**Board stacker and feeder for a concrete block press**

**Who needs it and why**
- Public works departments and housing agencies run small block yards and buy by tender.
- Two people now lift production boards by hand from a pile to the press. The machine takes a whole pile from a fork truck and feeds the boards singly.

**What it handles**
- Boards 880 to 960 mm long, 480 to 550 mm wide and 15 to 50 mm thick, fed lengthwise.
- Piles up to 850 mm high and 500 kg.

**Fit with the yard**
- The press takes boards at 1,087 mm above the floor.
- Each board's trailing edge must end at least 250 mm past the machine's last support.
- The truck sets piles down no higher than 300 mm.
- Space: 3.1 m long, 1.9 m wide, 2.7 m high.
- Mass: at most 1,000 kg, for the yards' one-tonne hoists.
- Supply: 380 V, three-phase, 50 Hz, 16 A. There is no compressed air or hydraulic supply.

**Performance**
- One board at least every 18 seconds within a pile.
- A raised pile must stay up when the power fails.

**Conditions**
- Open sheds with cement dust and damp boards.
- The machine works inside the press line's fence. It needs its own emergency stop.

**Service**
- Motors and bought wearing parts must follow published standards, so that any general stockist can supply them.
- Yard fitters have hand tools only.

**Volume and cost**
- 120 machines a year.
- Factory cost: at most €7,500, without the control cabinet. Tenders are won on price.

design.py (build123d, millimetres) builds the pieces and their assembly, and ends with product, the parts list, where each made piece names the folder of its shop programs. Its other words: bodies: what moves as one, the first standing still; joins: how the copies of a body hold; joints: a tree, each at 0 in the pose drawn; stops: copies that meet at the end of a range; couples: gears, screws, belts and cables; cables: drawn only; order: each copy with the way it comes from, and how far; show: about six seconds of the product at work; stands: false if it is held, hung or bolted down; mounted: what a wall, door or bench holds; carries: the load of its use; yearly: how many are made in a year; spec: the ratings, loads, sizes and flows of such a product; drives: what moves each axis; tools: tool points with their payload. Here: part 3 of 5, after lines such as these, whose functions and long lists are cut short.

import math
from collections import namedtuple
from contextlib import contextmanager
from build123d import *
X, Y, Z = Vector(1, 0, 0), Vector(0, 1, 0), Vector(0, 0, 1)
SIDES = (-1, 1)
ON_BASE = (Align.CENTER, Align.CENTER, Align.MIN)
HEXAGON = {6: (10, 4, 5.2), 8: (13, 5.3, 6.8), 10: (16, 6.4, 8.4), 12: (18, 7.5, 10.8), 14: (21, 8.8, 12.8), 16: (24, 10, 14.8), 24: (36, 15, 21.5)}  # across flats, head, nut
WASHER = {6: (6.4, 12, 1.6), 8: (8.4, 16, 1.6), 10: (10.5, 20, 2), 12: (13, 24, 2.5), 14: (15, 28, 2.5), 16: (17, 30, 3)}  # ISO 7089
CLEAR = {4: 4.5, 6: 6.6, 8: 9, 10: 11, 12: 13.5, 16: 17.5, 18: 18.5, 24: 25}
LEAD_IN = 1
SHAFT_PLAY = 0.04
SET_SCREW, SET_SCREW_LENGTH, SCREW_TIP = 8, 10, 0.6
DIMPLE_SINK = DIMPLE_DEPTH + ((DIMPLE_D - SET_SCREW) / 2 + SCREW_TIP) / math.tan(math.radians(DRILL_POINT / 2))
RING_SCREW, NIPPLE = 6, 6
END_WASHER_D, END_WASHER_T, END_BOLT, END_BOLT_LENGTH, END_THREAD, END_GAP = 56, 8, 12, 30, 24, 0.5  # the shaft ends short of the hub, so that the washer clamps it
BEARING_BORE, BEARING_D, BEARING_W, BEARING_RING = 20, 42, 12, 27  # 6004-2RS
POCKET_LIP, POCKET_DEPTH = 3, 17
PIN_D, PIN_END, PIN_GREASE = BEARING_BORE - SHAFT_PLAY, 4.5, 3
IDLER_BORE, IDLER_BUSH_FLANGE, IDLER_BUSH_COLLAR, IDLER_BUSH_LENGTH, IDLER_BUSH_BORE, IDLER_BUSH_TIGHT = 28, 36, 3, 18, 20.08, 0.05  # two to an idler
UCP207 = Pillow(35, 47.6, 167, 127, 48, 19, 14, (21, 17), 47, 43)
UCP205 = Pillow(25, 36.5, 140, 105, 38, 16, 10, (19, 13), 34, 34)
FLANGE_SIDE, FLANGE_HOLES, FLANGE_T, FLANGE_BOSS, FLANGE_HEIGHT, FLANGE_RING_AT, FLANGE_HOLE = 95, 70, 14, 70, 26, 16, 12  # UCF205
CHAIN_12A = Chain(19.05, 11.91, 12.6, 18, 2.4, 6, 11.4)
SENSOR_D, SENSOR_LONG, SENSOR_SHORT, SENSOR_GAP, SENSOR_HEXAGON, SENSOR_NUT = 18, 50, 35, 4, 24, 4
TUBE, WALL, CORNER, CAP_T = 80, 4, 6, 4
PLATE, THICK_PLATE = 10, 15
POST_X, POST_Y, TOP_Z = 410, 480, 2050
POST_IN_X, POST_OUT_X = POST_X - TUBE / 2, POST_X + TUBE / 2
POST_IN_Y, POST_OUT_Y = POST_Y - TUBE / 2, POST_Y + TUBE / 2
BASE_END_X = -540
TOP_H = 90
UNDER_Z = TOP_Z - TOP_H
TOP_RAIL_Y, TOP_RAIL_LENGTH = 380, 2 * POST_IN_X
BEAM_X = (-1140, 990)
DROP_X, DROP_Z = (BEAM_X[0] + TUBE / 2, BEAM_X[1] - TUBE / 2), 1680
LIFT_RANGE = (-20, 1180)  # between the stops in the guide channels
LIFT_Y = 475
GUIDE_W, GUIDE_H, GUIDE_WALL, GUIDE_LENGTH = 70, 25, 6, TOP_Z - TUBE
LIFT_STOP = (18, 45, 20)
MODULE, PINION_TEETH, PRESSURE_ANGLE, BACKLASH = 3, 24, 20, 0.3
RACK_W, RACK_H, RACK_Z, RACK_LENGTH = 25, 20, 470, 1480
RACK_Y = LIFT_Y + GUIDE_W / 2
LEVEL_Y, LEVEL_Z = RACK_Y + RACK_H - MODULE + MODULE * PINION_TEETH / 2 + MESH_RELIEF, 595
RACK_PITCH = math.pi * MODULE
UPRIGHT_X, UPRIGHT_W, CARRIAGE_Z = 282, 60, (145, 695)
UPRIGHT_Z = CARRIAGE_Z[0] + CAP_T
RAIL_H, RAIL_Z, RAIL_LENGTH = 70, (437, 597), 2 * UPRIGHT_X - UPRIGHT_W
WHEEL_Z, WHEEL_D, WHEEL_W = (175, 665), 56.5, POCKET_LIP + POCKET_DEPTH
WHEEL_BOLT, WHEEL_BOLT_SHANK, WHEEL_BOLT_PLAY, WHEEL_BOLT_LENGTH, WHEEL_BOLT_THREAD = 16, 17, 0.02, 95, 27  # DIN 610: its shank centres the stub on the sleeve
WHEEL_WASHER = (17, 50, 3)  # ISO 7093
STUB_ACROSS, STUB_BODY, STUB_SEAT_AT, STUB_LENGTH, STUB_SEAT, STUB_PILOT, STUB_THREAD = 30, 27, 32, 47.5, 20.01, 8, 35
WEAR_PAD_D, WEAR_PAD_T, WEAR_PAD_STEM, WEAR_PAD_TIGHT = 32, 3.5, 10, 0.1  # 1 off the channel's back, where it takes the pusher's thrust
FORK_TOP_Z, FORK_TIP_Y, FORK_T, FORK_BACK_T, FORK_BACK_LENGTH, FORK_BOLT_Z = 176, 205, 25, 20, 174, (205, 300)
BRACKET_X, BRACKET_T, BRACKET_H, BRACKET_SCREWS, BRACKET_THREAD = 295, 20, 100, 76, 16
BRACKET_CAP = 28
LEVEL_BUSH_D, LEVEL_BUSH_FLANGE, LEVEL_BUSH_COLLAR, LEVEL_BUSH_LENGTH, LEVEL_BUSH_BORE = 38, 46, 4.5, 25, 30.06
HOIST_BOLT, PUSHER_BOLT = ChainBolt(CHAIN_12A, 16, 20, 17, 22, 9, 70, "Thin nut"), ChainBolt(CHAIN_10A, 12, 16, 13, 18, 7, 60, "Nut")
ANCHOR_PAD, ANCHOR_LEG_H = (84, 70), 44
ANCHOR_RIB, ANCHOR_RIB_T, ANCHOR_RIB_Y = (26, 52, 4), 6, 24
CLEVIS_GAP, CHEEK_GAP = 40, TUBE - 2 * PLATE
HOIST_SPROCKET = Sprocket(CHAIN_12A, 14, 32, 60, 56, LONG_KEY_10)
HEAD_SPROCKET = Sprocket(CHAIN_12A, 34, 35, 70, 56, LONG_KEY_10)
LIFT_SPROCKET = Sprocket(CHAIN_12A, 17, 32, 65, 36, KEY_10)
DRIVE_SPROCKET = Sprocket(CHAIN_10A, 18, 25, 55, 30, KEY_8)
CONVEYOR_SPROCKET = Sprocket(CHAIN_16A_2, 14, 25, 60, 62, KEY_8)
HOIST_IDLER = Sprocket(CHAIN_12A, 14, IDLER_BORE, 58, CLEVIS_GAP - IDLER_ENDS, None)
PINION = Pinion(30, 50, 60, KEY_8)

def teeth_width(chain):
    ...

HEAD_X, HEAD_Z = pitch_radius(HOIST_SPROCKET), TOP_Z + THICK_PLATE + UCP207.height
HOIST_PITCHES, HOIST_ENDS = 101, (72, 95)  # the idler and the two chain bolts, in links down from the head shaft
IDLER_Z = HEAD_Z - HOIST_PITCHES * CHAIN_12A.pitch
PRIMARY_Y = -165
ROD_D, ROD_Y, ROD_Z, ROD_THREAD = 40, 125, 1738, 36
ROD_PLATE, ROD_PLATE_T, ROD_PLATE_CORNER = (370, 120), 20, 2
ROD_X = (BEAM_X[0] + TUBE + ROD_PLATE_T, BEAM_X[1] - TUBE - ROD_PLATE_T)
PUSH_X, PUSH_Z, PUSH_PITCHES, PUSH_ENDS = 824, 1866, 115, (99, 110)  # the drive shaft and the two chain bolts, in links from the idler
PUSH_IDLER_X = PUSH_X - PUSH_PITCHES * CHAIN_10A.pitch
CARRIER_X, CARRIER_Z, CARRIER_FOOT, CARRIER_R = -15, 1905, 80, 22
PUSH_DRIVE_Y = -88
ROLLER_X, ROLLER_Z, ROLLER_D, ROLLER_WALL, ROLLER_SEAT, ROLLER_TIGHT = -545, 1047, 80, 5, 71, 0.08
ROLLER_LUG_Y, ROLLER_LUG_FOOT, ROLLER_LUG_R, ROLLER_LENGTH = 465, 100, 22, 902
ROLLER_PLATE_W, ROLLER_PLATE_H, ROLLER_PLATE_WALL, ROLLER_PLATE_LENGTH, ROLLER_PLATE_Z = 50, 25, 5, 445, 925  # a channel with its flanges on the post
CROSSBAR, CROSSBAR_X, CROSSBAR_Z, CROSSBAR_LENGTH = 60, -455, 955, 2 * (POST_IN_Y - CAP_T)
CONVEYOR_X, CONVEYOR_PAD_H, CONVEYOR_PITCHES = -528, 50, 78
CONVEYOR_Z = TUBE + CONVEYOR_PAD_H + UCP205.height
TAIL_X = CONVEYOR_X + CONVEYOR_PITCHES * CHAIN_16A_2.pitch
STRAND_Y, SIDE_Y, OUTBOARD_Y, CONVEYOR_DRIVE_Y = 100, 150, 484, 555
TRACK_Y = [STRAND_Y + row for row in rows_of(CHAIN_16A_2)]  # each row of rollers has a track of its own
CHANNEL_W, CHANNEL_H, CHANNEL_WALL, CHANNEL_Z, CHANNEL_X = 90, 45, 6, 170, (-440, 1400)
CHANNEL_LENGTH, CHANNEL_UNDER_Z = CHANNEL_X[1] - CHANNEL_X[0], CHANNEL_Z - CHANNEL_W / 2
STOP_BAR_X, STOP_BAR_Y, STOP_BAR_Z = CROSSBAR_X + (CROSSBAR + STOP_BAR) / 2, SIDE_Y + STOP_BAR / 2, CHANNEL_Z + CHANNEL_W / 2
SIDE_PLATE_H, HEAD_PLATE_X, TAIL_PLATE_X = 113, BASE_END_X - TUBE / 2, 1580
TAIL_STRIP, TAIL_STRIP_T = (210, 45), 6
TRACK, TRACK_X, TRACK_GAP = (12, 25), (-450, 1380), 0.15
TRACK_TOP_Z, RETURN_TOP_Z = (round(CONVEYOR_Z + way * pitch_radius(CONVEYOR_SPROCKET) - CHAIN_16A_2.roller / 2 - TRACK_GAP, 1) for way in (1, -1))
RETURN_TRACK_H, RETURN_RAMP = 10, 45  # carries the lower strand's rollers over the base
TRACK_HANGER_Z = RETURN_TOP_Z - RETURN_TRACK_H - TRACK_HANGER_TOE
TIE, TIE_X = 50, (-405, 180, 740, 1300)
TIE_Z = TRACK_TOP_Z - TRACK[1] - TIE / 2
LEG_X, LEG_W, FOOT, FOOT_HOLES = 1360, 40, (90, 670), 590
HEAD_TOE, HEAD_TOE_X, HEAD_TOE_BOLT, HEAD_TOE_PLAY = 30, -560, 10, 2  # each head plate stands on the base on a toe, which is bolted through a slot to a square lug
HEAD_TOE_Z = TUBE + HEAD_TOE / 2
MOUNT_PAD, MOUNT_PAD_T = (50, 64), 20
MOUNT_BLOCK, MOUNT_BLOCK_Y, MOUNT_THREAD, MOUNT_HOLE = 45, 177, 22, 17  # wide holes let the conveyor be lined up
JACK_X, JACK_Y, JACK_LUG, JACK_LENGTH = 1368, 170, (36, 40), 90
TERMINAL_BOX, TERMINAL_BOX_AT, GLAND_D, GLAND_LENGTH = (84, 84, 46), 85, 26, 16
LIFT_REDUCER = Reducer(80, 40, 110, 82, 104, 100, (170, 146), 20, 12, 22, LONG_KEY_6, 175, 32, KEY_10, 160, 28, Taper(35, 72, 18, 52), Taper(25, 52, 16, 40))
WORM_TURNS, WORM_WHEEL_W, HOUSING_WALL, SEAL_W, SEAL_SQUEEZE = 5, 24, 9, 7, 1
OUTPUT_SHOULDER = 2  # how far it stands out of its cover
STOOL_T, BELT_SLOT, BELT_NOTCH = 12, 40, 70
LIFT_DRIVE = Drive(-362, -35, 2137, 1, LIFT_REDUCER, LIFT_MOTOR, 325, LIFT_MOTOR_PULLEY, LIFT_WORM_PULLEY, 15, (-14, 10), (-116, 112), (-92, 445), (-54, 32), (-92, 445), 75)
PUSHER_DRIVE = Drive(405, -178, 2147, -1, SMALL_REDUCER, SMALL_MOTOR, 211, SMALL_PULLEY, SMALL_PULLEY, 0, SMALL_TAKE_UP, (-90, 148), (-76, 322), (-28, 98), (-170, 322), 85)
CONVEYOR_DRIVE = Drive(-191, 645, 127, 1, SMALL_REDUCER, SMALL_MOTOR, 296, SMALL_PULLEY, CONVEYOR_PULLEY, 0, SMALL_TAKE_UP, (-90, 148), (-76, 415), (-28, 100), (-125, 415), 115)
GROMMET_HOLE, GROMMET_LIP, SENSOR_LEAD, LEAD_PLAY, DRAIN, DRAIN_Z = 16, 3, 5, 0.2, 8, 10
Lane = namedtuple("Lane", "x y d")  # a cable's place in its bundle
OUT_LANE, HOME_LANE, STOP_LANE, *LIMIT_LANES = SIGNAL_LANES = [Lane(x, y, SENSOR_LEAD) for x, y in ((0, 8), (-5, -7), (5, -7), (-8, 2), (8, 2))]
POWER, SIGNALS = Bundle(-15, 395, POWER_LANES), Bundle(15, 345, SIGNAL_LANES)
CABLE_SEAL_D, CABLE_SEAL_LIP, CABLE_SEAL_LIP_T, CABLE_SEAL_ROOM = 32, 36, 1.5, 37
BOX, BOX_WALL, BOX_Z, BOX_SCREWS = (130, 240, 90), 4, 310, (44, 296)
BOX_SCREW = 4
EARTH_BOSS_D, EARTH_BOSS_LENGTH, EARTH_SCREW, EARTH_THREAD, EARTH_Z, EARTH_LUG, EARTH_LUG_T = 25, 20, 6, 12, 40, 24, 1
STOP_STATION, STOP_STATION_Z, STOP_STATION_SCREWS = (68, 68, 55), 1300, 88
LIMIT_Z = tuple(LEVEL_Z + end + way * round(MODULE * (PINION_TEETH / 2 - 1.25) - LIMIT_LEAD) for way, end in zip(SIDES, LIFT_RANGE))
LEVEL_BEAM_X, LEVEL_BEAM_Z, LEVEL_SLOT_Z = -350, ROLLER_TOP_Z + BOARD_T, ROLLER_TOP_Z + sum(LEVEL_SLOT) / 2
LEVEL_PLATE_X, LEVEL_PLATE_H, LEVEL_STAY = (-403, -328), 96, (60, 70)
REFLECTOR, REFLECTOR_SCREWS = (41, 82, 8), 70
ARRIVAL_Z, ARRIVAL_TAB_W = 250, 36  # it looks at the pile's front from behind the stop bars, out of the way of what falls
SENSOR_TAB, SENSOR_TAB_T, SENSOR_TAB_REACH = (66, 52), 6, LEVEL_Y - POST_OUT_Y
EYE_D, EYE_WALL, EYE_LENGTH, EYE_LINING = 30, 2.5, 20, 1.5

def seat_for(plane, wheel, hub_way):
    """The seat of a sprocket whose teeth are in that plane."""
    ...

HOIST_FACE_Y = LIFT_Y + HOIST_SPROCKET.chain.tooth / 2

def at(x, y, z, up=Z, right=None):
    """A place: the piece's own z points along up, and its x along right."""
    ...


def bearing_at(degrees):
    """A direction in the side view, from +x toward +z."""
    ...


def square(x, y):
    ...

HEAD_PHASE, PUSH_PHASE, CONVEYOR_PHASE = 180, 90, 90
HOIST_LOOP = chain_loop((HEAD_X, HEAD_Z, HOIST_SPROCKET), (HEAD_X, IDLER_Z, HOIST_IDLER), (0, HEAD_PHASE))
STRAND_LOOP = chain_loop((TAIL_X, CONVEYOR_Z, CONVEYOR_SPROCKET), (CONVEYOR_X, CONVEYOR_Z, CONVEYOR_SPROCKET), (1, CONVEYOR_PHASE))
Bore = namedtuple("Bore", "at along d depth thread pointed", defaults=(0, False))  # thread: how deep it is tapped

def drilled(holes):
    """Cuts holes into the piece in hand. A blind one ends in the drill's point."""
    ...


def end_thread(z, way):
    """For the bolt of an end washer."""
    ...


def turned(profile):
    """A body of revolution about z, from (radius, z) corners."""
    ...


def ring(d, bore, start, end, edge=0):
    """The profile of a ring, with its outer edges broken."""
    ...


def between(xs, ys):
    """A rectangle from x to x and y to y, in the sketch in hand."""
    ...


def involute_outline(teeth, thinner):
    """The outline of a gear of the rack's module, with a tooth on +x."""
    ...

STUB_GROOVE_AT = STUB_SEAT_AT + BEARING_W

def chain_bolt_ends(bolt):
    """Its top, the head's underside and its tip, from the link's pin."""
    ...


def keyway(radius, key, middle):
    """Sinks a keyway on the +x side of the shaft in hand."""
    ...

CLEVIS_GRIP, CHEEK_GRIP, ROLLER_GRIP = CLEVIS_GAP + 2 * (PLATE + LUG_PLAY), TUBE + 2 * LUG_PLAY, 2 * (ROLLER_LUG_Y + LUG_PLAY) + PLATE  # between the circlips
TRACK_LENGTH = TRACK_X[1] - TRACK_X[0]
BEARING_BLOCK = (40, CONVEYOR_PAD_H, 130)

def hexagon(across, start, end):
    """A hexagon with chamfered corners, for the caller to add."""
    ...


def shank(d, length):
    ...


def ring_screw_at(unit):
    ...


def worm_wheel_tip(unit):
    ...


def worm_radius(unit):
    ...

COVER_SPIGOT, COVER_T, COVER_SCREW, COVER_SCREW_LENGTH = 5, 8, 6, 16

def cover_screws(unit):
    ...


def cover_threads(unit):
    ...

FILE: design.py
def make_reducer_housing(unit):
    out_z, side, half = unit.worm_z + unit.centres, unit.thick / 2, unit.half
    top, cover, seat, seal = out_z + unit.crown, worm_wheel_tip(unit) + 15, unit.worm_bearing.d / 2, unit.worm_bearing.seal / 2
    with BuildPart() as housing:
        with BuildSketch(Plane.XZ) as outline:
            between((-half, half), (0, top))
            fillet(outline.vertices().group_by(Axis.Y)[-1], half * 0.55)
        extrude(amount=side, both=True)
        fillet([e for e in housing.edges() if abs(e.center().Y) > side - 1 and e.center().Z > 1], 3)
        with BuildSketch():  # feet
            with Locations(*[(s * (unit.holes[0] / 2 - 4), 0) for s in SIDES]):
                RectangleRounded(44, unit.holes[1] + 34, 8)
            with Locations(*square(*unit.holes)):
                Circle(CLEAR[unit.bolt] / 2, mode=Mode.SUBTRACT)
        extrude(amount=unit.foot)
        with BuildSketch(Plane.XZ):  # cooling ribs on the sump
            with Locations(*[(k * 16, 4) for k in range(-3, 4) if abs(k * 16) < unit.holes[0] / 2 - 28]):
                Rectangle(6, out_z - 4, align=(Align.CENTER, Align.MIN))
            with Locations((0, out_z)):
                Circle(cover + 5, mode=Mode.SUBTRACT)
        extrude(amount=side + 8, both=True)
        with BuildSketch(Plane.XZ, mode=Mode.PRIVATE) as crown:  # ribs over the wheel's chamber
            between((-half - 6, half + 6), (out_z - 25, top + 6))
            fillet(crown.vertices().group_by(Axis.Y)[-1], half * 0.55 + 6)
        for y in (-0.6 * side, 0, 0.6 * side):
            add(Pos(0, y, 0) * extrude(crown.sketch, 3, both=True, mode=Mode.PRIVATE))
        with Locations(*[(0, 0, out_z + k * 19) for k in (-1, 0.5, 2)]):
            Box(2 * half + 8, 1.2 * side, 5)
        along_worm = at(0, 0, unit.worm_z, X)
        add(along_worm * turned(ring(2 * seat + 22, 0, -half - 6, half + 6)))
        add(along_worm * turned(ring(2 * seat + 26, 0, -half - 14, -half - 6, 1.5)))  # the worm's two end covers and their screws
        add(along_worm * turned(ring(2 * seat + 26, 0, half + 6, half + 14, 1.5)))
        for s in SIDES:
            for y, z in square(1.42 * (seat + 6), 1.42 * (seat + 6)):
                add(at(s * (half + 14), y, unit.worm_z + z, s * X) * hexagon(10, 0, 4))
        add(at(0.3 * half, 0.3 * side, top - 1) * hexagon(17, 0, 14))  # breather
        with BuildSketch(Plane.XZ):  # oil chamber
            with Locations((0, out_z)):
                Circle(half - HOUSING_WALL)
            between((HOUSING_WALL + 14 - half, half - HOUSING_WALL - 14), (HOUSING_WALL, out_z))
        extrude(amount=side - HOUSING_WALL, both=True, mode=Mode.SUBTRACT)
        drilled([Bore((0, -side, out_z), (0, 1, 0), 2 * worm_wheel_tip(unit) + 4, unit.thick), *cover_threads(unit)])
        mouth = unit.worm_bearing.bore / 2 + 1
        add(along_worm * turned([(0, -half - 5), (seat - 4, -half - 5), (seat - 4, -half - 2), (seat, -half - 2), (seat, half + 2), (seat - 4, half + 2), (seat - 4, half + 4),
                                 (mouth, half + 4), (mouth, half + 14 - SEAL_W), (seal, half + 14 - SEAL_W), (seal, half + 14), (0, half + 14)]), mode=Mode.SUBTRACT)
    return housing.part


def make_reducer_cover(unit, blind):
    tip, bearing, boss = worm_wheel_tip(unit), unit.wheel_bearing, unit.boss
    seat, floor = bearing.d / 2, bearing.width - COVER_SPIGOT
    outside = [(seat, -COVER_SPIGOT), (tip + 2, -COVER_SPIGOT), (tip + 2, 0), (tip + 15, 0), (tip + 15, COVER_T), (tip + 1, COVER_T), (seat + 5, boss - 6), (seat + 2, boss)]
    middle = [(0, boss), (0, floor + 3)] if blind else [(bearing.seal / 2, boss), (bearing.seal / 2, boss - SEAL_W), (bearing.bore / 2 + 1, boss - SEAL_W), (bearing.bore / 2 + 1, floor + 3)]
    with BuildPart() as cover:
        add(turned([*outside, *middle, (seat - 4, floor + 3), (seat - 4, floor), (seat, floor)]))
        with BuildSketch(Plane.XZ, mode=Mode.PRIVATE) as rib:
            Polygon((seat + 1, 6), (tip + 2, 6), (tip + 2, 12), (seat + 1, boss - 1), align=None)
        web = extrude(rib.sketch, 2.5, both=True, mode=Mode.PRIVATE)
        with PolarLocations(0, 4, 45):
            add(web)
        drilled([Bore(tuple(place.position), (0, 0, 1), CLEAR[COVER_SCREW], COVER_T) for place in cover_screws(unit)])
    return cover.part


def race_radius(bearing, share, z):
    """A taper roller bearing's raceways: share 0 is the bore and 1 the outside; they narrow toward +z."""
    return bearing.bore / 2 + (bearing.d - bearing.bore) / 2 * share - 0.2 * (z - bearing.width / 2)


def make_taper_cup(bearing):
    return turned([(race_radius(bearing, 0.72, 0), 0), (bearing.d / 2, 0), (bearing.d / 2, bearing.width), (race_radius(bearing, 0.72, bearing.width), bearing.width)])


def make_taper_cone(bearing):
    width, roller = bearing.width, 0.21 * (bearing.d - bearing.bore) / 2
    with BuildPart() as cone:
        add(turned([(bearing.bore / 2, 0), (race_radius(bearing, 0.34, 0), 0), (race_radius(bearing, 0.34, width), width), (bearing.bore / 2, width)]))
        one = Solid.make_cylinder(roller - 0.12, width - 5, Plane((race_radius(bearing, 0.51, 2.5), 0, 2.5), z_dir=(-0.2, 0, 1)))
        with PolarLocations(0, 14):
            add(one)
    return cone.part


def make_lip_seal(bearing):
    lip, rim = bearing.bore / 2 - SEAL_SQUEEZE, bearing.seal / 2
    return turned([(lip, 1.5), (lip + 2, 0), (lip + 3.5, 0), (lip + 3.5, SEAL_W - 2), (rim - 2, SEAL_W - 2), (rim - 2, 0), (rim, 0), (rim, SEAL_W), (lip + 2.5, SEAL_W)])


def input_key_at(drive):
    return drive.reducer.input_end - drive.inset - drive.worm_pulley.length / 2


def make_worm(unit):
    """A single right-hand thread; at z = 0 its groove faces +x."""
    radius, bearing, slope = worm_radius(unit), unit.worm_bearing, math.tan(math.radians(PRESSURE_ANGLE))
    tip, root, journal, shaft = radius + MODULE, radius - 1.25 * MODULE, bearing.bore / 2, unit.input / 2
    shoulder, thread = unit.half + 2 - bearing.width, WORM_TURNS * RACK_PITCH / 2

    def flank(r, side):
        return Vector(r, 0).rotate(Axis.Z, 180 + side * 360 * (0.25 + (r - radius) * slope / RACK_PITCH))

    with BuildSketch() as section:
        with BuildLine():
            for side in SIDES:
                Spline(*[flank(root + (tip - root) * k / 6, side) for k in range(7)])
            ThreePointArc(flank(root, -1), (-root, 0), flank(root, 1))
            ThreePointArc(flank(tip, -1), (tip, 0), flank(tip, 1))
        make_face()
    half_turn = Solid.extrude_linear_with_rotation(section.face(), (0, 0, 0), (0, 0, RACK_PITCH / 2), 180)
    neck = [(root - 0.5, thread), (root - 0.5, shoulder - 5), (journal + 3, shoulder - 5), (journal + 3, shoulder), (journal, shoulder)]
    with BuildPart() as worm:
        add([Pos(0, 0, k * RACK_PITCH / 2 - thread) * Rot(0, 0, 180 * k) * half_turn for k in range(2 * WORM_TURNS)], clean=False)
        add(turned([(0, -thread), *[(r, -z) for r, z in neck], (journal, -unit.half - 2), (0, -unit.half - 2)]), clean=False)
        add(turned([(0, thread), *neck, (journal, unit.half + 17), (shaft, unit.half + 17), (shaft, unit.input_end - LEAD_IN), (shaft - LEAD_IN, unit.input_end), (0, unit.input_end)]), clean=False)
        keyway(shaft, unit.input_key, input_key_at(LIFT_DRIVE if unit == LIFT_REDUCER else PUSHER_DRIVE))
    return worm.part


RIM_T, RIM_LUGS, RIM_LUG_D = 15, 6, 6  # the rim is cast into notches of the core


def rim_lugs(unit, mode):
    with PolarLocations(worm_wheel_tip(unit) - RIM_T, RIM_LUGS):
        Cylinder(RIM_LUG_D / 2, WORM_WHEEL_W, mode=mode)


def make_worm_wheel(unit):
    """The bronze rim, its teeth slanted at the worm's lead angle."""
    twist = math.degrees(WORM_WHEEL_W * MODULE / (2 * worm_radius(unit)) / (MODULE * unit.teeth / 2))
    teeth = involute_outline(unit.teeth, 1.0)
    with BuildPart() as wheel:
        loft([Pos(0, 0, s * WORM_WHEEL_W / 2) * Rot(0, 0, s * twist / 2) * teeth.face() for s in SIDES], ruled=True)
        Hole(worm_wheel_tip(unit) - RIM_T)
        rim_lugs(unit, Mode.ADD)
    return wheel.part


def make_output_shaft(unit):
    """With the wheel's iron core."""
    bearing, core, shaft = unit.wheel_bearing, worm_wheel_tip(unit) - RIM_T, unit.output / 2
    journal, shoulder, step = bearing.bore / 2, unit.thick / 2 - COVER_SPIGOT, unit.thick / 2 + unit.boss + OUTPUT_SHOULDER
    hub = [(core, WORM_WHEEL_W / 2), (core - 4, WORM_WHEEL_W / 2), (core - 6, 6), (journal + 10, 6), (journal + 9, 22), (journal + 3, 22), (journal + 3, shoulder), (journal, shoulder)]
    with BuildPart() as output:
        add(turned([(0, -shoulder - bearing.width), (journal, -shoulder - bearing.width), *[(r, -z) for r, z in reversed(hub)], *hub,
                    (journal, step), (shaft, step), (shaft, unit.output_end - LEAD_IN), (shaft - LEAD_IN, unit.output_end), (0, unit.output_end)]))
        rim_lugs(unit, Mode.SUBTRACT)
        keyway(shaft, unit.output_key, output_seat(unit).middle)
        if unit == LIFT_REDUCER:
            drilled([end_thread(unit.output_end, 1)])
    return output.part


def output_seat(unit):
    return seat_for(LIFT_DRIVE.y - PRIMARY_Y, LIFT_SPROCKET, 1) if unit == LIFT_REDUCER else seat_for(PUSH_DRIVE_Y - PUSHER_DRIVE.y, DRIVE_SPROCKET, 1)


# ---------------------------------------------------------------- electrics

def make_inductive_sensor():
    """Its face is at z = 0 and its lead leaves at -z."""
    return turned(ring(SENSOR_D, 0, -SENSOR_LONG, 0, 0.5))


def make_photo_sensor():
    """Its lens is in a hexagon head, which stands on z = 0."""
    with BuildPart() as sensor:
        add(hexagon(SENSOR_HEXAGON, 0, 6))
        add(turned([*shank(SENSOR_D, SENSOR_SHORT), (SENSOR_D / 2, 0), (0, 0)]))
        drilled([Bore((0, 0, 6), (0, 0, -1), 14, 1)])
    return sensor.part


def make_reflector():
    width, height, thickness = REFLECTOR
    with BuildPart() as body:
        with BuildSketch():
            RectangleRounded(width, height, 4)
            with Locations(*[(0, s * REFLECTOR_SCREWS / 2) for s in SIDES]):
                Circle(CLEAR[BOX_SCREW] / 2, mode=Mode.SUBTRACT)
        extrude(amount=thickness)
    return body.part


def rubber_plug(hole, lips, lip_t, lanes):
    """It snaps into a wall, its smaller lip first, and grips each cable in a hole of its own."""
    with BuildPart() as plug:
        add(turned([(0, -lip_t), (lips[0] / 2, -lip_t), (lips[0] / 2, 0), (hole / 2, 0), (hole / 2, WALL), (lips[1] / 2, WALL), (lips[1] / 2, WALL + lip_t), (0, WALL + lip_t)]))
        for lane in lanes:
            with Locations((lane.x, lane.y)):
                Hole((lane.d + LEAD_PLAY) / 2)
    return plug.part


def make_grommet():
    return rubber_plug(GROMMET_HOLE, (1.1 * GROMMET_HOLE, GROMMET_HOLE + 2 * GROMMET_LIP), 2, [Lane(0, 0, SENSOR_LEAD)])


def make_cable_seal(lanes):
    return rubber_plug(CABLE_SEAL_D, (CABLE_SEAL_D + 2, CABLE_SEAL_LIP), CABLE_SEAL_LIP_T, lanes)


def make_eye_bush():
    bore = EYE_D - 2 * EYE_WALL
    return turned([(bore / 2 - EYE_LINING, -2), (bore / 2 + 0.5, -2), (bore / 2 + 0.5, 0), (bore / 2, 0), (bore / 2, EYE_LENGTH),
                   (EYE_D / 2 - 0.5, EYE_LENGTH), (EYE_D / 2 - 0.5, EYE_LENGTH + 2), (bore / 2 - EYE_LINING, EYE_LENGTH + 2)])


def make_earth_lug():
    """A ring terminal; its barrel points along +x."""
    with BuildPart() as lug:
        with BuildSketch():
            Circle(6)
            between((0, EARTH_LUG - 8), (-3, 3))
            Circle(WASHER[EARTH_SCREW][0] / 2, mode=Mode.SUBTRACT)
        extrude(amount=EARTH_LUG_T)
        add(at(EARTH_LUG - 10, 0, 3.5, X) * turned(ring(7.6, 5, 0, 10)))
    return lug.part


MOTOR_GLAND, EARTH_GLAND, ARRIVAL_GLAND, LEVEL_GLAND = BOX_GLANDS = Lane(-42, 0, 9), Lane(-14, 0, 5), Lane(14, 0, SENSOR_LEAD), Lane(42, 0, SENSOR_LEAD)
BOX_TERMINALS, BOX_TERMINALS_AT, BOX_LEAD_Z, BOX_PARTITION = (48, 44, 62), (28, -35), 45, (2, 120, 70)
Inlet = namedtuple("Inlet", "length columns rows pitch pin loom")
POWER_INLET, SIGNAL_INLET = Inlet(113, 8, 2, (7.4, 12), 2.5, 16), Inlet(93, 6, 3, (6.6, 8), 2.5, 10)
INLET_W, INLET_H = 43, 29


def make_junction_box():
    """Its back is at z = 0 and +y is up. A partition keeps the motors' terminals, at +x, from the 24 V ones."""
    width, height, depth = BOX
    with BuildPart() as box:
        with BuildSketch():
            RectangleRounded(width, height, 6)
        extrude(amount=depth)
        offset(amount=-BOX_WALL, openings=box.faces().sort_by(Axis.Z)[-1])
        with BuildSketch():
            with Locations(*[(0, s * (height / 2 + 18)) for s in SIDES]):
                RectangleRounded(BOX_SCREWS[0] + 22, 40, 3)
            with Locations(*square(*BOX_SCREWS)):
                Circle(CLEAR[BOX_SCREW] / 2, mode=Mode.SUBTRACT)
        extrude(amount=BOX_WALL)
        with Locations((0, BOX_WALL - height / 2, 0)):
            Box(*BOX_PARTITION, align=(Align.CENTER, Align.MIN, Align.MIN))
        drilled([Bore((-bundle.offset, bundle.entry_z - BOX_Z, 0), (0, 0, 1), CABLE_SEAL_D, BOX_WALL) for bundle in (POWER, SIGNALS)])
        drilled([Bore((s * width / 2, BOX_TERMINALS_AT[1], BOX_LEAD_Z), (-s, 0, 0), INLET_H, BOX_WALL) for s in SIDES])
        for gland in BOX_GLANDS:
            add(at(-gland.x, 1 - height / 2, BOX_LEAD_Z, -Y) * hexagon(gland.d + 14, 0, GLAND_LENGTH + 6))
            drilled([Bore((-gland.x, -height / 2 - 30, BOX_LEAD_Z), (0, 1, 0), gland.d + LEAD_PLAY, 30 + BOX_WALL)])
    return box.part


def make_junction_box_lid():
    with BuildPart() as lid:
        with BuildSketch():
            RectangleRounded(*BOX[:2], 6)
        extrude(amount=6)
        with Locations(*[(x, y, 6) for x, y in square(BOX[0] - 16, BOX[1] - 16)]):
            Cylinder(4, 2.5, align=ON_BASE)
    return lid.part


def make_terminal_block():
    with BuildPart() as block:
        Box(*BOX_TERMINALS, align=ON_BASE)
        with Locations(*[(x, 0, BOX_TERMINALS[2]) for x in range(-18, 19, 6)]):
            Box(1, BOX_TERMINALS[1], 6, mode=Mode.SUBTRACT)
    return block.part


def make_inlet(inlet):
    """The half with the pins, so that the cabinet's plug, which stays live, has the shrouded sockets. The two earth blades stand higher and close first."""
    floor, well = 12, inlet.length - 30
    with BuildPart() as housing:
        with BuildSketch():
            RectangleRounded(inlet.length, INLET_W, 4)
        extrude(amount=4)
        with BuildSketch():
            RectangleRounded(inlet.length - 20, INLET_W - 5, 4)
        extrude(amount=INLET_H)
        with Locations((0, 0, floor)):
            Box(well, INLET_W - 13, INLET_H, align=ON_BASE, mode=Mode.SUBTRACT)
            with GridLocations(*inlet.pitch, inlet.columns, inlet.rows):
                Cylinder(inlet.pin / 2, 10, align=ON_BASE)
            with GridLocations(well - 10, 1, 2, 1):
                Box(1.5, 8, 14, align=ON_BASE)
    return housing.part

def make_stop_station():
    width, height, depth = STOP_STATION
    with BuildPart() as station:
        with BuildSketch():
            RectangleRounded(width, height, 6)
        extrude(amount=depth)
        with BuildSketch():
            SlotOverall(STOP_STATION_SCREWS + 20, 20, rotation=90)
            with Locations(*[(0, s * STOP_STATION_SCREWS / 2) for s in SIDES]):
                Circle(CLEAR[BOX_SCREW] / 2, mode=Mode.SUBTRACT)
        extrude(amount=2.5)
        drilled([Bore((SIGNALS.offset + STOP_LANE.y, 0, 0), (0, 0, 1), GROMMET_HOLE + 2 * GROMMET_LIP + 1, 25)])
    return station.part


def make_stop_button():
    return turned([(0, 0), (14, 0), (14, 10), (9, 10), (9, 18), (20, 20), (20, 27), (14, 32), (0, 34)])


# ================================================================ where each copy goes, in the order of assembly

PLACES, BODIES, JOINS, JOINTS, COUPLES, STOPS, DRIVES = {}, {"frame": []}, [], [], [], [], []
ORDER = []
BENCHES = [ORDER]


def copy(name, place, body="frame"):
    PLACES.setdefault(name, []).append(place)
    BODIES.setdefault(body, []).append(f"{name}-{len(PLACES[name])}")
    return BODIES[body][-1]


def put(copies, *moves):
    """One step. The moves lead from the copies' place outward."""
    step = {"put": [copies] if isinstance(copies, str) else list(copies)}
    if len(moves) == 1:
        step |= {"from": list(moves[0].normalized()), "travel": moves[0].length}
    elif moves:
        step["path"] = [list(move) for move in moves]
    BENCHES[-1].append(step)


def fit(name, place, *moves, body="frame", **joins):
    """A new copy, its step, and its joins by kind: weld=[...], press=[...]."""
    new = copy(name, place, body)
    put(new, *moves)
    JOINS.extend([new, other, kind] for kind, others in joins.items() for other in others)
    return new


@contextmanager
def group(name):
    """What is built on a bench of its own."""
    BENCHES.append([])
    yield "@" + name
    ORDER.append({"group": name, "steps": BENCHES.pop()})


def along(place):
    return place.z_axis.direction


def screws(places, d, length, body="frame", then=()):
    """Hexagon bolts on washers. The places lie on the work, with z pointing out of it."""
    out = along(places[0])
    put([copy(f"Washer M{d}", place, body) for place in places], out * (length + 2), *then)
    put([copy(f"Bolt M{d}x{length}", place * Pos(0, 0, WASHER[d][2]), body) for place in places], out * (length + 2), *then)


def nuts(places, d, clear, then=()):
    out = along(places[0])
    put([copy(f"Washer M{d}", place) for place in places], out * clear, *then)
    put([copy(f"Locknut M{d}", place * Pos(0, 0, WASHER[d][2])) for place in places], out * (clear - WASHER[d][2]), *then)


def hinge(name, point, axis=-Y, on="frame", **more):
    JOINTS.append({"name": name, "type": "hinge", "on": on, "moves": name, "at": list(point), "axis": list(axis), **more})


def couple(follows, drive, follower, driver, **how):
    COUPLES.append({"follows": follows, "drive": drive, "between": [follower, driver], **how})


def keyed(name, wheel, place, body, *moves, sunk=DIMPLE_SINK):
    """Key, wheel and set screw on a shaft. sunk: how far the screw's tip goes into it."""
    key = place * at(wheel.bore / 2 - wheel.key.sunk, 0, wheel.length / 2, X, Z)
    fit(f"Key {wheel.key.width}x{wheel.key.length}", key, along(key) * 12, body=body)
    new = fit(name, place, *moves, body=body)
    screw = place * at(0, wheel.bore / 2 - sunk + SET_SCREW_LENGTH, wheel.length - SET_SCREW, Y)
    fit("Set screw M8", screw, along(screw) * 20, body=body)
    return new


def end_washer(face, body):
    """Clamps a hub against its shoulder. The place lies on the wheel, with z pointing out of it."""
    fit("End washer", face * Pos(0, 0, END_WASHER_T / 2), along(face) * 20, body=body)
    screws([face * Pos(0, 0, END_WASHER_T)], END_BOLT, END_BOLT_LENGTH, body)


def sprocket_place(wheel, x, y, z, hub_way, phase):
    return at(x, y - hub_way * teeth_width(wheel.chain) / 2, z, hub_way * Y, bearing_at(phase))


def pocket_bearing(wheel, floor, turning, fixed):
    """A ball bearing pressed against the floor of a wheel's pocket, and its circlip."""
    rings = [copy("Bearing outer ring", floor, turning), copy("Bearing inner ring", floor, fixed)]
    put(rings, along(floor) * 30)
    JOINS.append([rings[0], wheel, "press"])
    fit("Bore circlip", floor * Pos(0, 0, BEARING_W), along(floor) * 20, body=turning, snap=[wheel])
    return rings[1]


def pinned(name, grip, x, y, z, body="frame", nipple=0):
    """A pin through two lugs, and its circlips. nipple: the side from which it is greased."""
    place = at(x, y, z, (nipple or 1) * Y)
    pin = fit(name, place, -Y * (grip + 20), body=body)
    for s in SIDES:
        fit("Pin circlip", at(x, y + s * grip / 2, z, s * Y), s * Y * 15, body=body, snap=[pin])
    if nipple:
        fit("Grease nipple", place * Pos(0, 0, grip / 2 + PIN_END), along(place) * 15, body=body)


def idler(body, name, wheel, x, y, z, phase, move):
    """A sprocket on two flanged bushes, between two lugs."""
    with group(body) as unit:
        hub = fit(name, at(x, y + wheel.length / 2, z, -Y, bearing_at(phase)), body=body)
        for s in SIDES:
            fit("Idler bush", at(x, y + s * (wheel.length / 2 + IDLER_BUSH_COLLAR), z, -s * Y), s * Y * 30, body=body, press=[hub])
    put(unit, move)
    pinned(*(("Clevis pin", CLEVIS_GRIP) if wheel == HOIST_IDLER else ("Cheek pin", CHEEK_GRIP)), x, y, z, nipple=-1 if y < 0 else 1)
    hinge(body, (x, y, z))
    return hub


def housed_bearing(housing, place, insert, unit, inner, body, move):
    """A pillow block or flange bearing, locked on its shaft by a set screw."""
    put([copy(housing, place), copy(inner, insert, body)], move)
    screw = insert * at((unit.bore - SHAFT_PLAY) / 2 + RING_SCREW, 0, ring_screw_at(unit), X)
    fit("Set screw M6", screw, along(screw) * 15, body=body)


def flange_bearings(x, face, z, body, reach):
    for s in SIDES:
        place = at(x, s * face, z, s * Y, -s * X)
        housed_bearing("Flange bearing", place, place * Pos(0, 0, FLANGE_RING_AT), UCP205, "Flange bearing ring", body, s * Y * reach)


def flange_bolt_places(x, y, z, out):
    return [at(x + dx, y, z + dz, out) for dx, dz in square(FLANGE_HOLES, FLANGE_HOLES)]


def lay_chain(name, loop, y):
    chain = copy(name, at(loop.origin[0], y, loop.origin[1], -Y))
    BENCHES[-1].append({"put": [chain], "in_place": "threaded"})
    return chain


def anchor(name, bolt, eye, seat, body, aside):
    """A chain bolt between two nuts: the one behind the plate tightens the chain and bears its pull, the other locks it. z points along the chain, and the plate begins seat behind the bolt's eye."""
    out, nut, tail = along(eye), f"Nut M{bolt.thread}", -chain_bolt_ends(bolt)[2] - seat + 0.5
    with group(f"{name.lower()} {len(PLACES.get(name, ())) + 1}") as unit:
        new = fit(name, eye, body=body)
        fit(f"{bolt.lock} M{bolt.thread}", eye * Pos(0, 0, -seat), -out * (tail + HEXAGON[bolt.thread][2]), body=body)
    put(unit, out * tail, aside)
    fit(nut, eye * at(0, 0, -seat - THICK_PLATE, -Z), -out * (tail - THICK_PLATE), aside, body=body)
    return new


def drive_place(drive):
    return at(drive.x, drive.y, drive.top, Z, drive.facing * X)


def weld_stool(name, drive, carriers):
    webs = [fit(f"{name} web", drive_place(drive) * at(x, sum(drive.web_y) / 2, -STOOL_T - drive.web_h / 2, X), Z * 150, weld=under) for x, under in zip(drive.webs, carriers)]
    fit(name, drive_place(drive) * Pos(0, 0, -STOOL_T / 2), Z * 150, weld=webs)


def cable_eye(x, y, z, way, side, on):
    fit("Cable eye", at(x, y, z, way) * Pos(0, 0, -EYE_LENGTH / 2), side * 40, weld=[on])


# ---------------------------------------------------------------- the tower, MAG welded

EYE_R = EYE_D / 2
RAIL_EYE, CROSS_EYE_Z, BEAM_EYE = (TOP_RAIL_Y + TUBE / 2 + EYE_R, TOP_Z - 20), TOP_Z + EYE_R, (TUBE / 2 + EYE_R, TOP_Z - 30)
TIE_EYE_Z, BASE_EYE = TIE_Z - TIE / 2 - EYE_R, (POST_OUT_Y + EYE_R, 50)
END_EYE_X, END_EYE_Z, POST_EYE = BASE_END_X + TUBE / 2 + EYE_R, 25, (-POST_X, EYE_R - POST_IN_Y)
LEVEL_PLATE_Y = LEVEL_STAY[0] - POST_IN_Y


def weld_tower():
    sides = {1: fit("Base side", at(BASE_END_X, POST_Y, TUBE / 2, X, Y))}
    ends = {i: fit("Base end", at(x, -POST_Y, TUBE / 2, Y, i * X), -Y * 100, weld=[sides[1]]) for i, x in zip(SIDES, (BASE_END_X, POST_X))}
    sides[-1] = fit("Base side", at(BASE_END_X, -POST_Y, TUBE / 2, X, -Y), -Y * 100, weld=ends.values())
    corners = [(i, s) for i in SIDES for s in SIDES]
    posts = {(i, s): fit("Cable post" if i + s == 2 else "Post", at(i * POST_X, s * POST_Y, TUBE), Z * 100, weld=[sides[s]]) for i, s in corners}
    for i, s in corners:
        fit("Cable cap" if i + s == 2 else "Post cap", at(i * POST_X, s * POST_Y, TOP_Z - CAP_T / 2), Z * 50, weld=[posts[i, s]])
    top_z = TOP_Z - TOP_H / 2
    crosses = {(i, s): fit("Cross member", at(i * POST_X, s * TUBE / 2, top_z, s * Y), Z * 120, weld=[posts[i, s]]) for i, s in corners}
    beam = fit("Beam", at(BEAM_X[0] + CAP_T, 0, top_z, X), Z * 120, weld=crosses.values())
    rails = {s: fit("Top rail", at(-POST_IN_X, s * TOP_RAIL_Y, top_z, X), Z * 120, weld=[crosses[i, s] for i in SIDES]) for s in SIDES}
    for i, end, drop_x, rod_x, cheek_x in zip(SIDES, BEAM_X, DROP_X, ROD_X, (PUSH_IDLER_X, PUSH_X)):
        fit("Beam cap", at(end - i * CAP_T / 2, 0, top_z, X), i * X * 50, weld=[beam])
        drop = fit("Drop", at(drop_x, 0, DROP_Z + CAP_T), -Z * 100, weld=[beam])
        fit("Post cap", at(drop_x, 0, DROP_Z + CAP_T / 2), -Z * 50, weld=[drop])
        fit("Rod plate" if i < 0 else "Open rod plate", at(rod_x + i * ROD_PLATE_T / 2, 0, ROD_Z, X), -i * X * 50, weld=[drop])
        for s in SIDES:
            fit("Idler cheek" if i < 0 else "Drive cheek", at(cheek_x, s * (TUBE - PLATE) / 2, PUSH_Z, -Y), s * Y * 50, weld=[beam, drop])
    guides, racks, stops = {}, {}, {}
    for i, s in corners:
        fit("Gusset", at(i * (POST_OUT_X - PLATE), s * POST_IN_Y, UNDER_Z, s * X, -s * Y), i * X * 50, weld=[posts[i, s], crosses[i, s]])
        guides[i, s] = fit("Guide channel", at(i * POST_IN_X, s * LIFT_Y, TUBE, Z, i * Y), -i * X * 100, weld=[posts[i, s]])
        racks[i, s] = fit("Rack", at(i * (POST_IN_X - RACK_W / 2), s * RACK_Y, RACK_Z, Z, s * Y), s * Y * 50, weld=[guides[i, s]])
        heights = (WHEEL_Z[0] + LIFT_RANGE[0] - WHEEL_D / 2 - LIFT_STOP[2], WHEEL_Z[1] + LIFT_RANGE[1] + WHEEL_D / 2)
        stops[i, s] = [fit("Lift stop", at(i * (POST_IN_X - GUIDE_WALL - LIFT_STOP[0] / 2), s * LIFT_Y, z), -i * X * 50, weld=[guides[i, s]]) for z in heights]
    crossbar = fit("Crossbar", at(CROSSBAR_X, -CROSSBAR_LENGTH / 2, CROSSBAR_Z, Y), -X * 100)
    for s in SIDES:
        JOINS.append([fit("Crossbar cap", at(CROSSBAR_X, s * (POST_IN_Y - CAP_T / 2), CROSSBAR_Z, Y, Z), -X * 100, weld=[crossbar]), posts[-1, s], "weld"])
        base = fit("Roller plate", at(-POST_OUT_X - ROLLER_PLATE_H, s * ROLLER_LUG_Y, ROLLER_PLATE_Z, Z, -Y), -X * 50, weld=[posts[-1, s]])
        fit("Roller lug", at(ROLLER_X, s * ROLLER_LUG_Y, ROLLER_Z, -Y, Z), -X * 50, weld=[base])
        fit("Carrier lug", at(CARRIER_X, s * (TUBE - PLATE) / 2, CARRIER_Z, Y), -Z * 50, weld=[beam])
        fit("Head pad", at(HEAD_X, s * TOP_RAIL_Y, TOP_Z + THICK_PLATE / 2), Z * 50, weld=[rails[s]])
        for side in SIDES:
            fit("Clevis", at(HEAD_X, s * LIFT_Y + side * (CLEVIS_GAP + PLATE) / 2, IDLER_Z, -Y), Z * 50, weld=[sides[s]])
        fit("Toe lug", at(HEAD_TOE_X, s * (SIDE_Y - THICK_PLATE / 2), HEAD_TOE_Z, s * Y), Z * 50, weld=[ends[-1]])
        fit("Mount pad", at(POST_X, s * MOUNT_BLOCK_Y, TUBE + MOUNT_PAD_T / 2), Z * 50, weld=[ends[1]])
    fit("Bearing block", at(CONVEYOR_X - BEARING_BLOCK[2] / 2, OUTBOARD_Y, TUBE + CONVEYOR_PAD_H / 2, X), Z * 50, weld=[sides[1]])
    weld_stool("Lift stool", LIFT_DRIVE, ([crosses[-1, 1]], [beam, rails[1]]))
    weld_stool("Pusher stool", PUSHER_DRIVE, ([crosses[1, -1]], [beam, rails[-1]]))
    weld_stool("Conveyor stool", CONVEYOR_DRIVE, ([sides[1]], [sides[1]]))
    for z in LIMIT_Z:
        fit("Sensor tab", at(POST_X - SENSOR_TAB_T / 2, POST_OUT_Y, z, X), Y * 50, weld=[posts[1, 1]])
    stay = fit("Level stay", at(LEVEL_PLATE_X[0] + SENSOR_TAB_T / 2, LEVEL_PLATE_Y - LEVEL_STAY[0] / 2, LEVEL_SLOT_Z, X), Y * 50, weld=[posts[-1, -1]])
    fit("Level plate", at(LEVEL_BEAM_X, LEVEL_PLATE_Y + SENSOR_TAB_T / 2, LEVEL_SLOT_Z, -Y), Y * 50, weld=[stay])
    fit("Reflector plate", at(LEVEL_BEAM_X, POST_IN_Y - SENSOR_TAB_T / 2, LEVEL_SLOT_Z, -Y), -Y * 50, weld=[posts[-1, 1]])
    for z in (250, 850):
        cable_eye(*POST_EYE, z, Z, Y, posts[-1, -1])
    cable_eye(END_EYE_X, -300, END_EYE_Z, Y, X, ends[-1])
    for x in (200, -130):
        cable_eye(x, *RAIL_EYE, X, Y, rails[1])
    cable_eye(POST_X, 230, CROSS_EYE_Z, Y, Z, crosses[1, 1])
    for x in (700, 170, -230, -800):
        cable_eye(x, *BEAM_EYE, X, Y, beam)
    cable_eye(150, *BASE_EYE, X, Y, sides[1])
    fit("Earth boss", at(POST_X + EARTH_GLAND.x, POST_OUT_Y, EARTH_Z, Y), Y * 50, weld=[sides[1]])
    return posts, racks, stops


# ---------------------------------------------------------------- conveyor

ARRIVAL_X = TIE_X[0] - TIE / 2


def fit_conveyor():
    plate_y = SIDE_Y + PLATE / 2
    with group("conveyor frame") as frame:
        rails = {1: fit("Far rail", at(CHANNEL_X[0], SIDE_Y, CHANNEL_Z, X, -Z))}
        ties = [fit("Tie", at(x, -SIDE_Y, TIE_Z, Y), -Y * 50, weld=[rails[1]]) for x in TIE_X]
        rails[-1] = fit("Near rail", at(CHANNEL_X[0], -SIDE_Y, CHANNEL_Z, X, Z), -Y * 50, weld=ties)
        legs = []
        for s in SIDES:
            fit("Head plate", at(CONVEYOR_X, s * plate_y, CONVEYOR_Z, -Y), -X * 50, weld=[rails[s]])
            fit("Mount block", at(POST_X, s * MOUNT_BLOCK_Y, TUBE + MOUNT_PAD_T), -Z * 50, weld=[rails[s]])
            fit("Stop bar", at(STOP_BAR_X, s * STOP_BAR_Y, STOP_BAR_Z), Z * 50, weld=[rails[s]])
            fit("Jack lug", at(JACK_X, s * JACK_Y, CONVEYOR_Z, s * X, s * Y), s * Y * 60, weld=[rails[s]])
            tail = fit("Tail plate", at(TAIL_X, s * plate_y, CONVEYOR_Z, -Y), X * 50, weld=[rails[s]])
            fit("Tail strip", at(CHANNEL_X[1] + TAIL_STRIP[0] / 2, s * (SIDE_Y + TAIL_STRIP[1] / 2 - CORNER), CONVEYOR_Z + (SIDE_PLATE_H + TAIL_STRIP_T) / 2), Z * 50, weld=[tail])
            hangers = [fit("Track hanger", at(x, 0, TRACK_HANGER_Z, s * X, s * Y), -Z * 50, weld=[tie]) for x, tie in zip(TIE_X, ties)]
            for y in TRACK_Y:
                fit("Chain track", at(TRACK_X[0], s * y, TRACK_TOP_Z - TRACK[1] / 2, X), Z * 50, weld=ties)
                fit("Return track", at(TRACK_X[0], s * y, RETURN_TOP_Z - RETURN_TRACK_H / 2, X, -Z), X * (TRACK_LENGTH + 50), weld=hangers)
            legs.append(fit("Leg", at(LEG_X, s * (SIDE_Y + CHANNEL_H / 2), PLATE), -Z * 50, weld=[rails[s]]))
        fit("Foot", at(LEG_X, 0, PLATE / 2), -Z * 50, weld=legs)
        fit("Arrival tab", at(ARRIVAL_X - SENSOR_TAB_T / 2, 0, ARRIVAL_Z, X), -X * 50, weld=[ties[0]])
        for x, tie in zip(TIE_X[:2], ties):
            cable_eye(x, 0, TIE_EYE_Z, X, -Z, tie)
    put(frame, Z * (MOUNT_PAD_T + 5), X * 1200)
    for s in SIDES:
        screws([at(HEAD_TOE_X, s * (SIDE_Y + PLATE), HEAD_TOE_Z, s * Y)], HEAD_TOE_BOLT, 25)
        screws([at(POST_X, s * MOUNT_BLOCK_Y, CHANNEL_UNDER_Z + CHANNEL_WALL)], 12, 50, then=[s * Y * 60])

    strands = {}
    for body, name, x, phase in (("conveyor", "Conveyor shaft", CONVEYOR_X, CONVEYOR_PHASE), ("tail shaft", "Tail shaft", TAIL_X, STRAND_LOOP.phases[0])):
        with group(name.lower() + " set") as shaft:
            fit(name, at(x, 0, CONVEYOR_Z, Y, bearing_at(phase)), body=body)
            for s in SIDES:
                strands[body, s] = keyed("Conveyor sprocket", CONVEYOR_SPROCKET, sprocket_place(CONVEYOR_SPROCKET, x, s * STRAND_Y, CONVEYOR_Z, -s, phase), body, s * Y * 500)
            flange_bearings(x, SIDE_Y + PLATE, CONVEYOR_Z, body, 420)
            if body == "conveyor":
                block = at(x, OUTBOARD_Y, CONVEYOR_Z, -Y)
                housed_bearing("Small pillow block", block, block * Rot(0, 0, 90), UCP205, "Small pillow block ring", body, Y * 120)
                driven = keyed("Drive sprocket", DRIVE_SPROCKET, sprocket_place(DRIVE_SPROCKET, x, CONVEYOR_DRIVE_Y, CONVEYOR_Z, -1, phase), body, Y * 50)
        put(shaft, *([Z * 130, -X * 200] if body == "conveyor" else [X * 250]))
        hinge(body, (x, 0, CONVEYOR_Z))
    screws([at(CONVEYOR_X + s * UCP205.holes / 2, OUTBOARD_Y, TUBE + CONVEYOR_PAD_H + UCP205.foot) for s in SIDES], 10, 35, then=[Z * 90, -X * 250])
    for s in SIDES:
        face = s * (SIDE_Y + PLATE + FLANGE_T)
        screws(flange_bolt_places(CONVEYOR_X, face, CONVEYOR_Z, s * Y), 10, 30, then=[s * Y * 14, Z * 200])
        screws(flange_bolt_places(TAIL_X, face, CONVEYOR_Z, s * Y), 10, 40)
        nuts(flange_bolt_places(TAIL_X, s * SIDE_Y, CONVEYOR_Z, -s * Y), 10, 16, then=[X * 200])
        with group(f"jack screw {s + 2}") as jack:
            fit(f"Bolt M10x{JACK_LENGTH}", at(TAIL_X - FLANGE_SIDE / 2 - JACK_LENGTH, s * JACK_Y, CONVEYOR_Z, -X, Z))
            fit("Nut M10", at(JACK_X - THICK_PLATE / 2, s * JACK_Y, CONVEYOR_Z, -X, Z), X * 70)
        put(jack, -X * 60, s * Y * 60)
    chains = [lay_chain("Conveyor chain", STRAND_LOOP, s * STRAND_Y) for s in SIDES]
    for s, chain in zip(SIDES, chains):
        couple("tail shaft", "conveyor", strands["tail shaft", s], strands["conveyor", s], belt=chain, ratio=1)
    return driven


# ---------------------------------------------------------------- lift

def fit_carriage(s, label, joint, racks, stops):
    body, y = f"{label} carriage", s * LIFT_Y
    with group(body) as frame:
        lower = fit("Carriage rail", at(-RAIL_LENGTH / 2, y, RAIL_Z[0], X, -Y), body=body)
        strut = fit("Strut", at(0, y, RAIL_Z[0] + RAIL_H / 2), Z * 50, body=body, weld=[lower])
        upper = fit("Carriage rail", at(-RAIL_LENGTH / 2, y, RAIL_Z[1], X), Z * 50, body=body, weld=[strut])
        for i in SIDES:
            x = i * UPRIGHT_X
            upright = fit("Upright", at(x, y, UPRIGHT_Z), i * X * 50, body=body, weld=[lower, upper])
            for way, end, wheel_z, bolt_z in zip(SIDES, CARRIAGE_Z, WHEEL_Z, FORK_BOLT_Z):
                fit("Upright cap", at(x, y, end - way * CAP_T / 2), way * Z * 50, body=body, weld=[upright])
                fit("Wheel sleeve", at(x - UPRIGHT_W / 2, y, wheel_z, X), i * X * 80, body=body, weld=[upright])
                fit("Fork sleeve", at(x, y - TUBE / 2, bolt_z, Y), s * Y * 100, body=body, weld=[upright])
            fit("Shaft bracket", at(i * BRACKET_X, s * LEVEL_Y, LEVEL_Z, X, s * Y), s * Y * 50, body=body, weld=[upright])
        for way, rail, z in zip(SIDES, (lower, upper), RAIL_Z):
            face = z + way * RAIL_H / 2
            legs = [fit("Anchor leg", at(i * (ANCHOR_PAD[0] - PLATE) / 2, y, face + way * ANCHOR_LEG_H / 2, X), way * Z * 50, body=body, weld=[rail]) for i in SIDES]
            fit("Anchor pad", at(0, y, face + way * (ANCHOR_LEG_H + THICK_PLATE / 2)), way * Z * 50, body=body, weld=legs)
            for i, leg in zip(SIDES, legs):
                for side in SIDES:
                    fit("Anchor rib", at(i * ANCHOR_PAD[0] / 2, y + side * ANCHOR_RIB_Y, face, -i * way * Y, i * X), way * Z * 60, body=body, weld=[rail, leg])
    put(frame, s * Y * 200)
    JOINTS.append({"name": joint, "type": "slide", "on": "frame", "moves": body, "at": [0, y, RAIL_Z[1]], "axis": [0, 0, 1], "range": list(LIFT_RANGE)})

    for i, side in zip(SIDES, ("left", "right")):
        for k, (height, z) in enumerate(zip(("lower", "upper"), WHEEL_Z)):
            name, root = f"{label} {height} {side} wheel", at(i * (UPRIGHT_X + UPRIGHT_W / 2), y, z, i * X)
            with group(name) as unit:
                wheel = fit("Guide wheel", root * Pos(0, 0, STUB_SEAT_AT - POCKET_LIP), body=name)
                inner = pocket_bearing(wheel, root * Pos(0, 0, STUB_SEAT_AT), name, body)
                stub = fit("Wheel stub", root, -i * X * 40, body=body, press=[inner])
                fit("Pin circlip", root * Pos(0, 0, STUB_GROOVE_AT), i * X * 20, body=body, snap=[stub])
                fit("Wear pad", root * at(0, 0, STUB_LENGTH + WEAR_PAD_T, -Z), i * X * 20, body=body, press=[stub])
            put(unit, Z * 650, -i * X * 150)
            head = root * at(0, 0, -UPRIGHT_W, -Z)
            fit("Wheel washer", head, -i * X * 20, body=body)
            fit("Wheel bolt", head * Pos(0, 0, WHEEL_WASHER[2]), -i * X * (WHEEL_BOLT_LENGTH + 5), body=body)
            hinge(name, (root * Pos(0, 0, STUB_SEAT_AT)).position, X, on=body)
            if i < 0:
                STOPS.append({"joint": joint, "at": LIFT_RANGE[k], "between": [wheel, stops[i, s][k]]})
    for i, side in zip(SIDES, ("left", "right")):
        with group(f"{label} {side} fork") as fork:
            tine = fit("Fork tine", at(i * UPRIGHT_X, s * FORK_TIP_Y, FORK_TOP_Z - FORK_T / 2, i * s * Z, i * X), body=body)
            fit("Fork back", at(i * UPRIGHT_X, y - s * (TUBE + FORK_BACK_T) / 2, FORK_TOP_Z), Z * 50, body=body, weld=[tine])
        put(fork, Z * 600)
        screws([at(i * UPRIGHT_X, y + s * TUBE / 2, z, s * Y) for z in FORK_BOLT_Z], 12, 100, body)

    shaft, toward_rack = f"{label} levelling shaft", -s * Y
    with group(shaft) as unit:
        fit("Levelling shaft", at(0, s * LEVEL_Y, LEVEL_Z, X, toward_rack), body=shaft)
        for i in SIDES:
            fit("Levelling bush", at(i * (BRACKET_X + BRACKET_T / 2 + LEVEL_BUSH_COLLAR), s * LEVEL_Y, LEVEL_Z, -i * X), i * X * 100, body=body)
        pinions = [keyed("Pinion", PINION, at(i * POST_IN_X, s * LEVEL_Y, LEVEL_Z, -i * X, toward_rack), shaft, i * X * 80) for i in SIDES]
    put(unit, s * Y * 100)
    put([copy("Bracket cap", at(i * BRACKET_X, s * LEVEL_Y, LEVEL_Z, X, s * Y), body) for i in SIDES], s * Y * 50)
    put([copy("Cap screw M8x40", at(i * BRACKET_X, s * (LEVEL_Y + BRACKET_CAP), LEVEL_Z + dz, s * Y), body) for i, dz in square(2, BRACKET_SCREWS)], s * Y * 60)
    hinge(shaft, (0, s * LEVEL_Y, LEVEL_Z), X, on=body)
    couple(shaft, joint, pinions[0], racks[-1, s], ratio=s * 360 / (PINION_TEETH * RACK_PITCH))
    eyes = [HEAD_Z - link * CHAIN_12A.pitch for link in HOIST_ENDS]
    return [anchor("Hoist chain bolt", HOIST_BOLT, at(0, y, z, way * Z), way * (z - rail) - RAIL_H / 2 - ANCHOR_LEG_H - THICK_PLATE, body, -s * Y * 150)
            for z, way, rail in zip(eyes, (1, -1), reversed(RAIL_Z))]


def fit_lift(racks, stops):
    for z in LIMIT_Z:
        limit_sensor(at(POST_IN_X + SENSOR_GAP, LEVEL_Y, z, -X), TUBE / 2 - SENSOR_TAB_T - SENSOR_GAP, SENSOR_TAB_T)
    labels, joints = {-1: "near", 1: "far"}, {-1: "lift", 1: "far lift"}
    idlers = {s: idler(f"{labels[s]} hoist idler", "Hoist idler", HOIST_IDLER, HEAD_X, s * LIFT_Y, IDLER_Z, HOIST_LOOP.phases[1], Z * 120) for s in SIDES}
    anchors = {s: fit_carriage(s, labels[s], joints[s], racks, stops) for s in SIDES}
    body, hoists = "head shaft", {}
    with group("head shaft set") as unit:
        fit("Head shaft", at(HEAD_X, 0, HEAD_Z, Y, bearing_at(HEAD_PHASE)), body=body)
        driven = keyed("Head sprocket", HEAD_SPROCKET, sprocket_place(HEAD_SPROCKET, HEAD_X, PRIMARY_Y, HEAD_Z, -1, HEAD_PHASE), body, -Y * 380)
        for s in SIDES:
            block = at(HEAD_X, s * TOP_RAIL_Y, HEAD_Z, s * Y, -s * X)
            housed_bearing("Pillow block", block, block * Rot(0, 0, 90), UCP207, "Pillow block ring", body, s * Y * 160)
            hoists[s] = keyed("Hoist sprocket", HOIST_SPROCKET, sprocket_place(HOIST_SPROCKET, HEAD_X, s * LIFT_Y, HEAD_Z, -s, HEAD_PHASE), body, s * Y * 70)
            end_washer(at(HEAD_X, s * HOIST_FACE_Y, HEAD_Z, s * Y), body)
    put(unit, Z * 200)
    screws([at(HEAD_X + x, y, TOP_Z + THICK_PLATE + UCP207.foot) for x, y in square(UCP207.holes, 2 * TOP_RAIL_Y)], UCP207.bolt, 40)
    hinge(body, (HEAD_X, 0, HEAD_Z))
    turn = -360 / (HOIST_SPROCKET.teeth * CHAIN_12A.pitch)
    for s in SIDES:
        chain = lay_chain("Hoist chain", HOIST_LOOP, s * LIFT_Y)
        if s < 0:
            couple(body, joints[s], hoists[s], anchors[s][0], belt=chain, ratio=turn)
        else:
            couple(joints[s], body, anchors[s][0], hoists[s], belt=chain, ratio=1 / turn)
        couple(f"{labels[s]} hoist idler", joints[s], idlers[s], anchors[s][1], belt=chain, ratio=turn)
    return driven


# ---------------------------------------------------------------- pusher and transfer roller

def fit_chain_carrier():
    """A wheel on one bearing, between two spacers and two lugs."""
    body, floor = "chain carrier", at(CARRIER_X, BEARING_W / 2, CARRIER_Z, -Y)
    with group(body) as unit:
        pocket_bearing(fit("Guide wheel", floor * Pos(0, 0, -POCKET_LIP), body=body), floor, body, "frame")
        for s in SIDES:
            fit("Long spacer", at(CARRIER_X, s * BEARING_W / 2, CARRIER_Z, s * Y), s * Y * 30)
    put(unit, -Z * 100)
    pinned("Carrier pin", CHEEK_GRIP, CARRIER_X, 0, CARRIER_Z)
    hinge(body, (CARRIER_X, 0, CARRIER_Z))
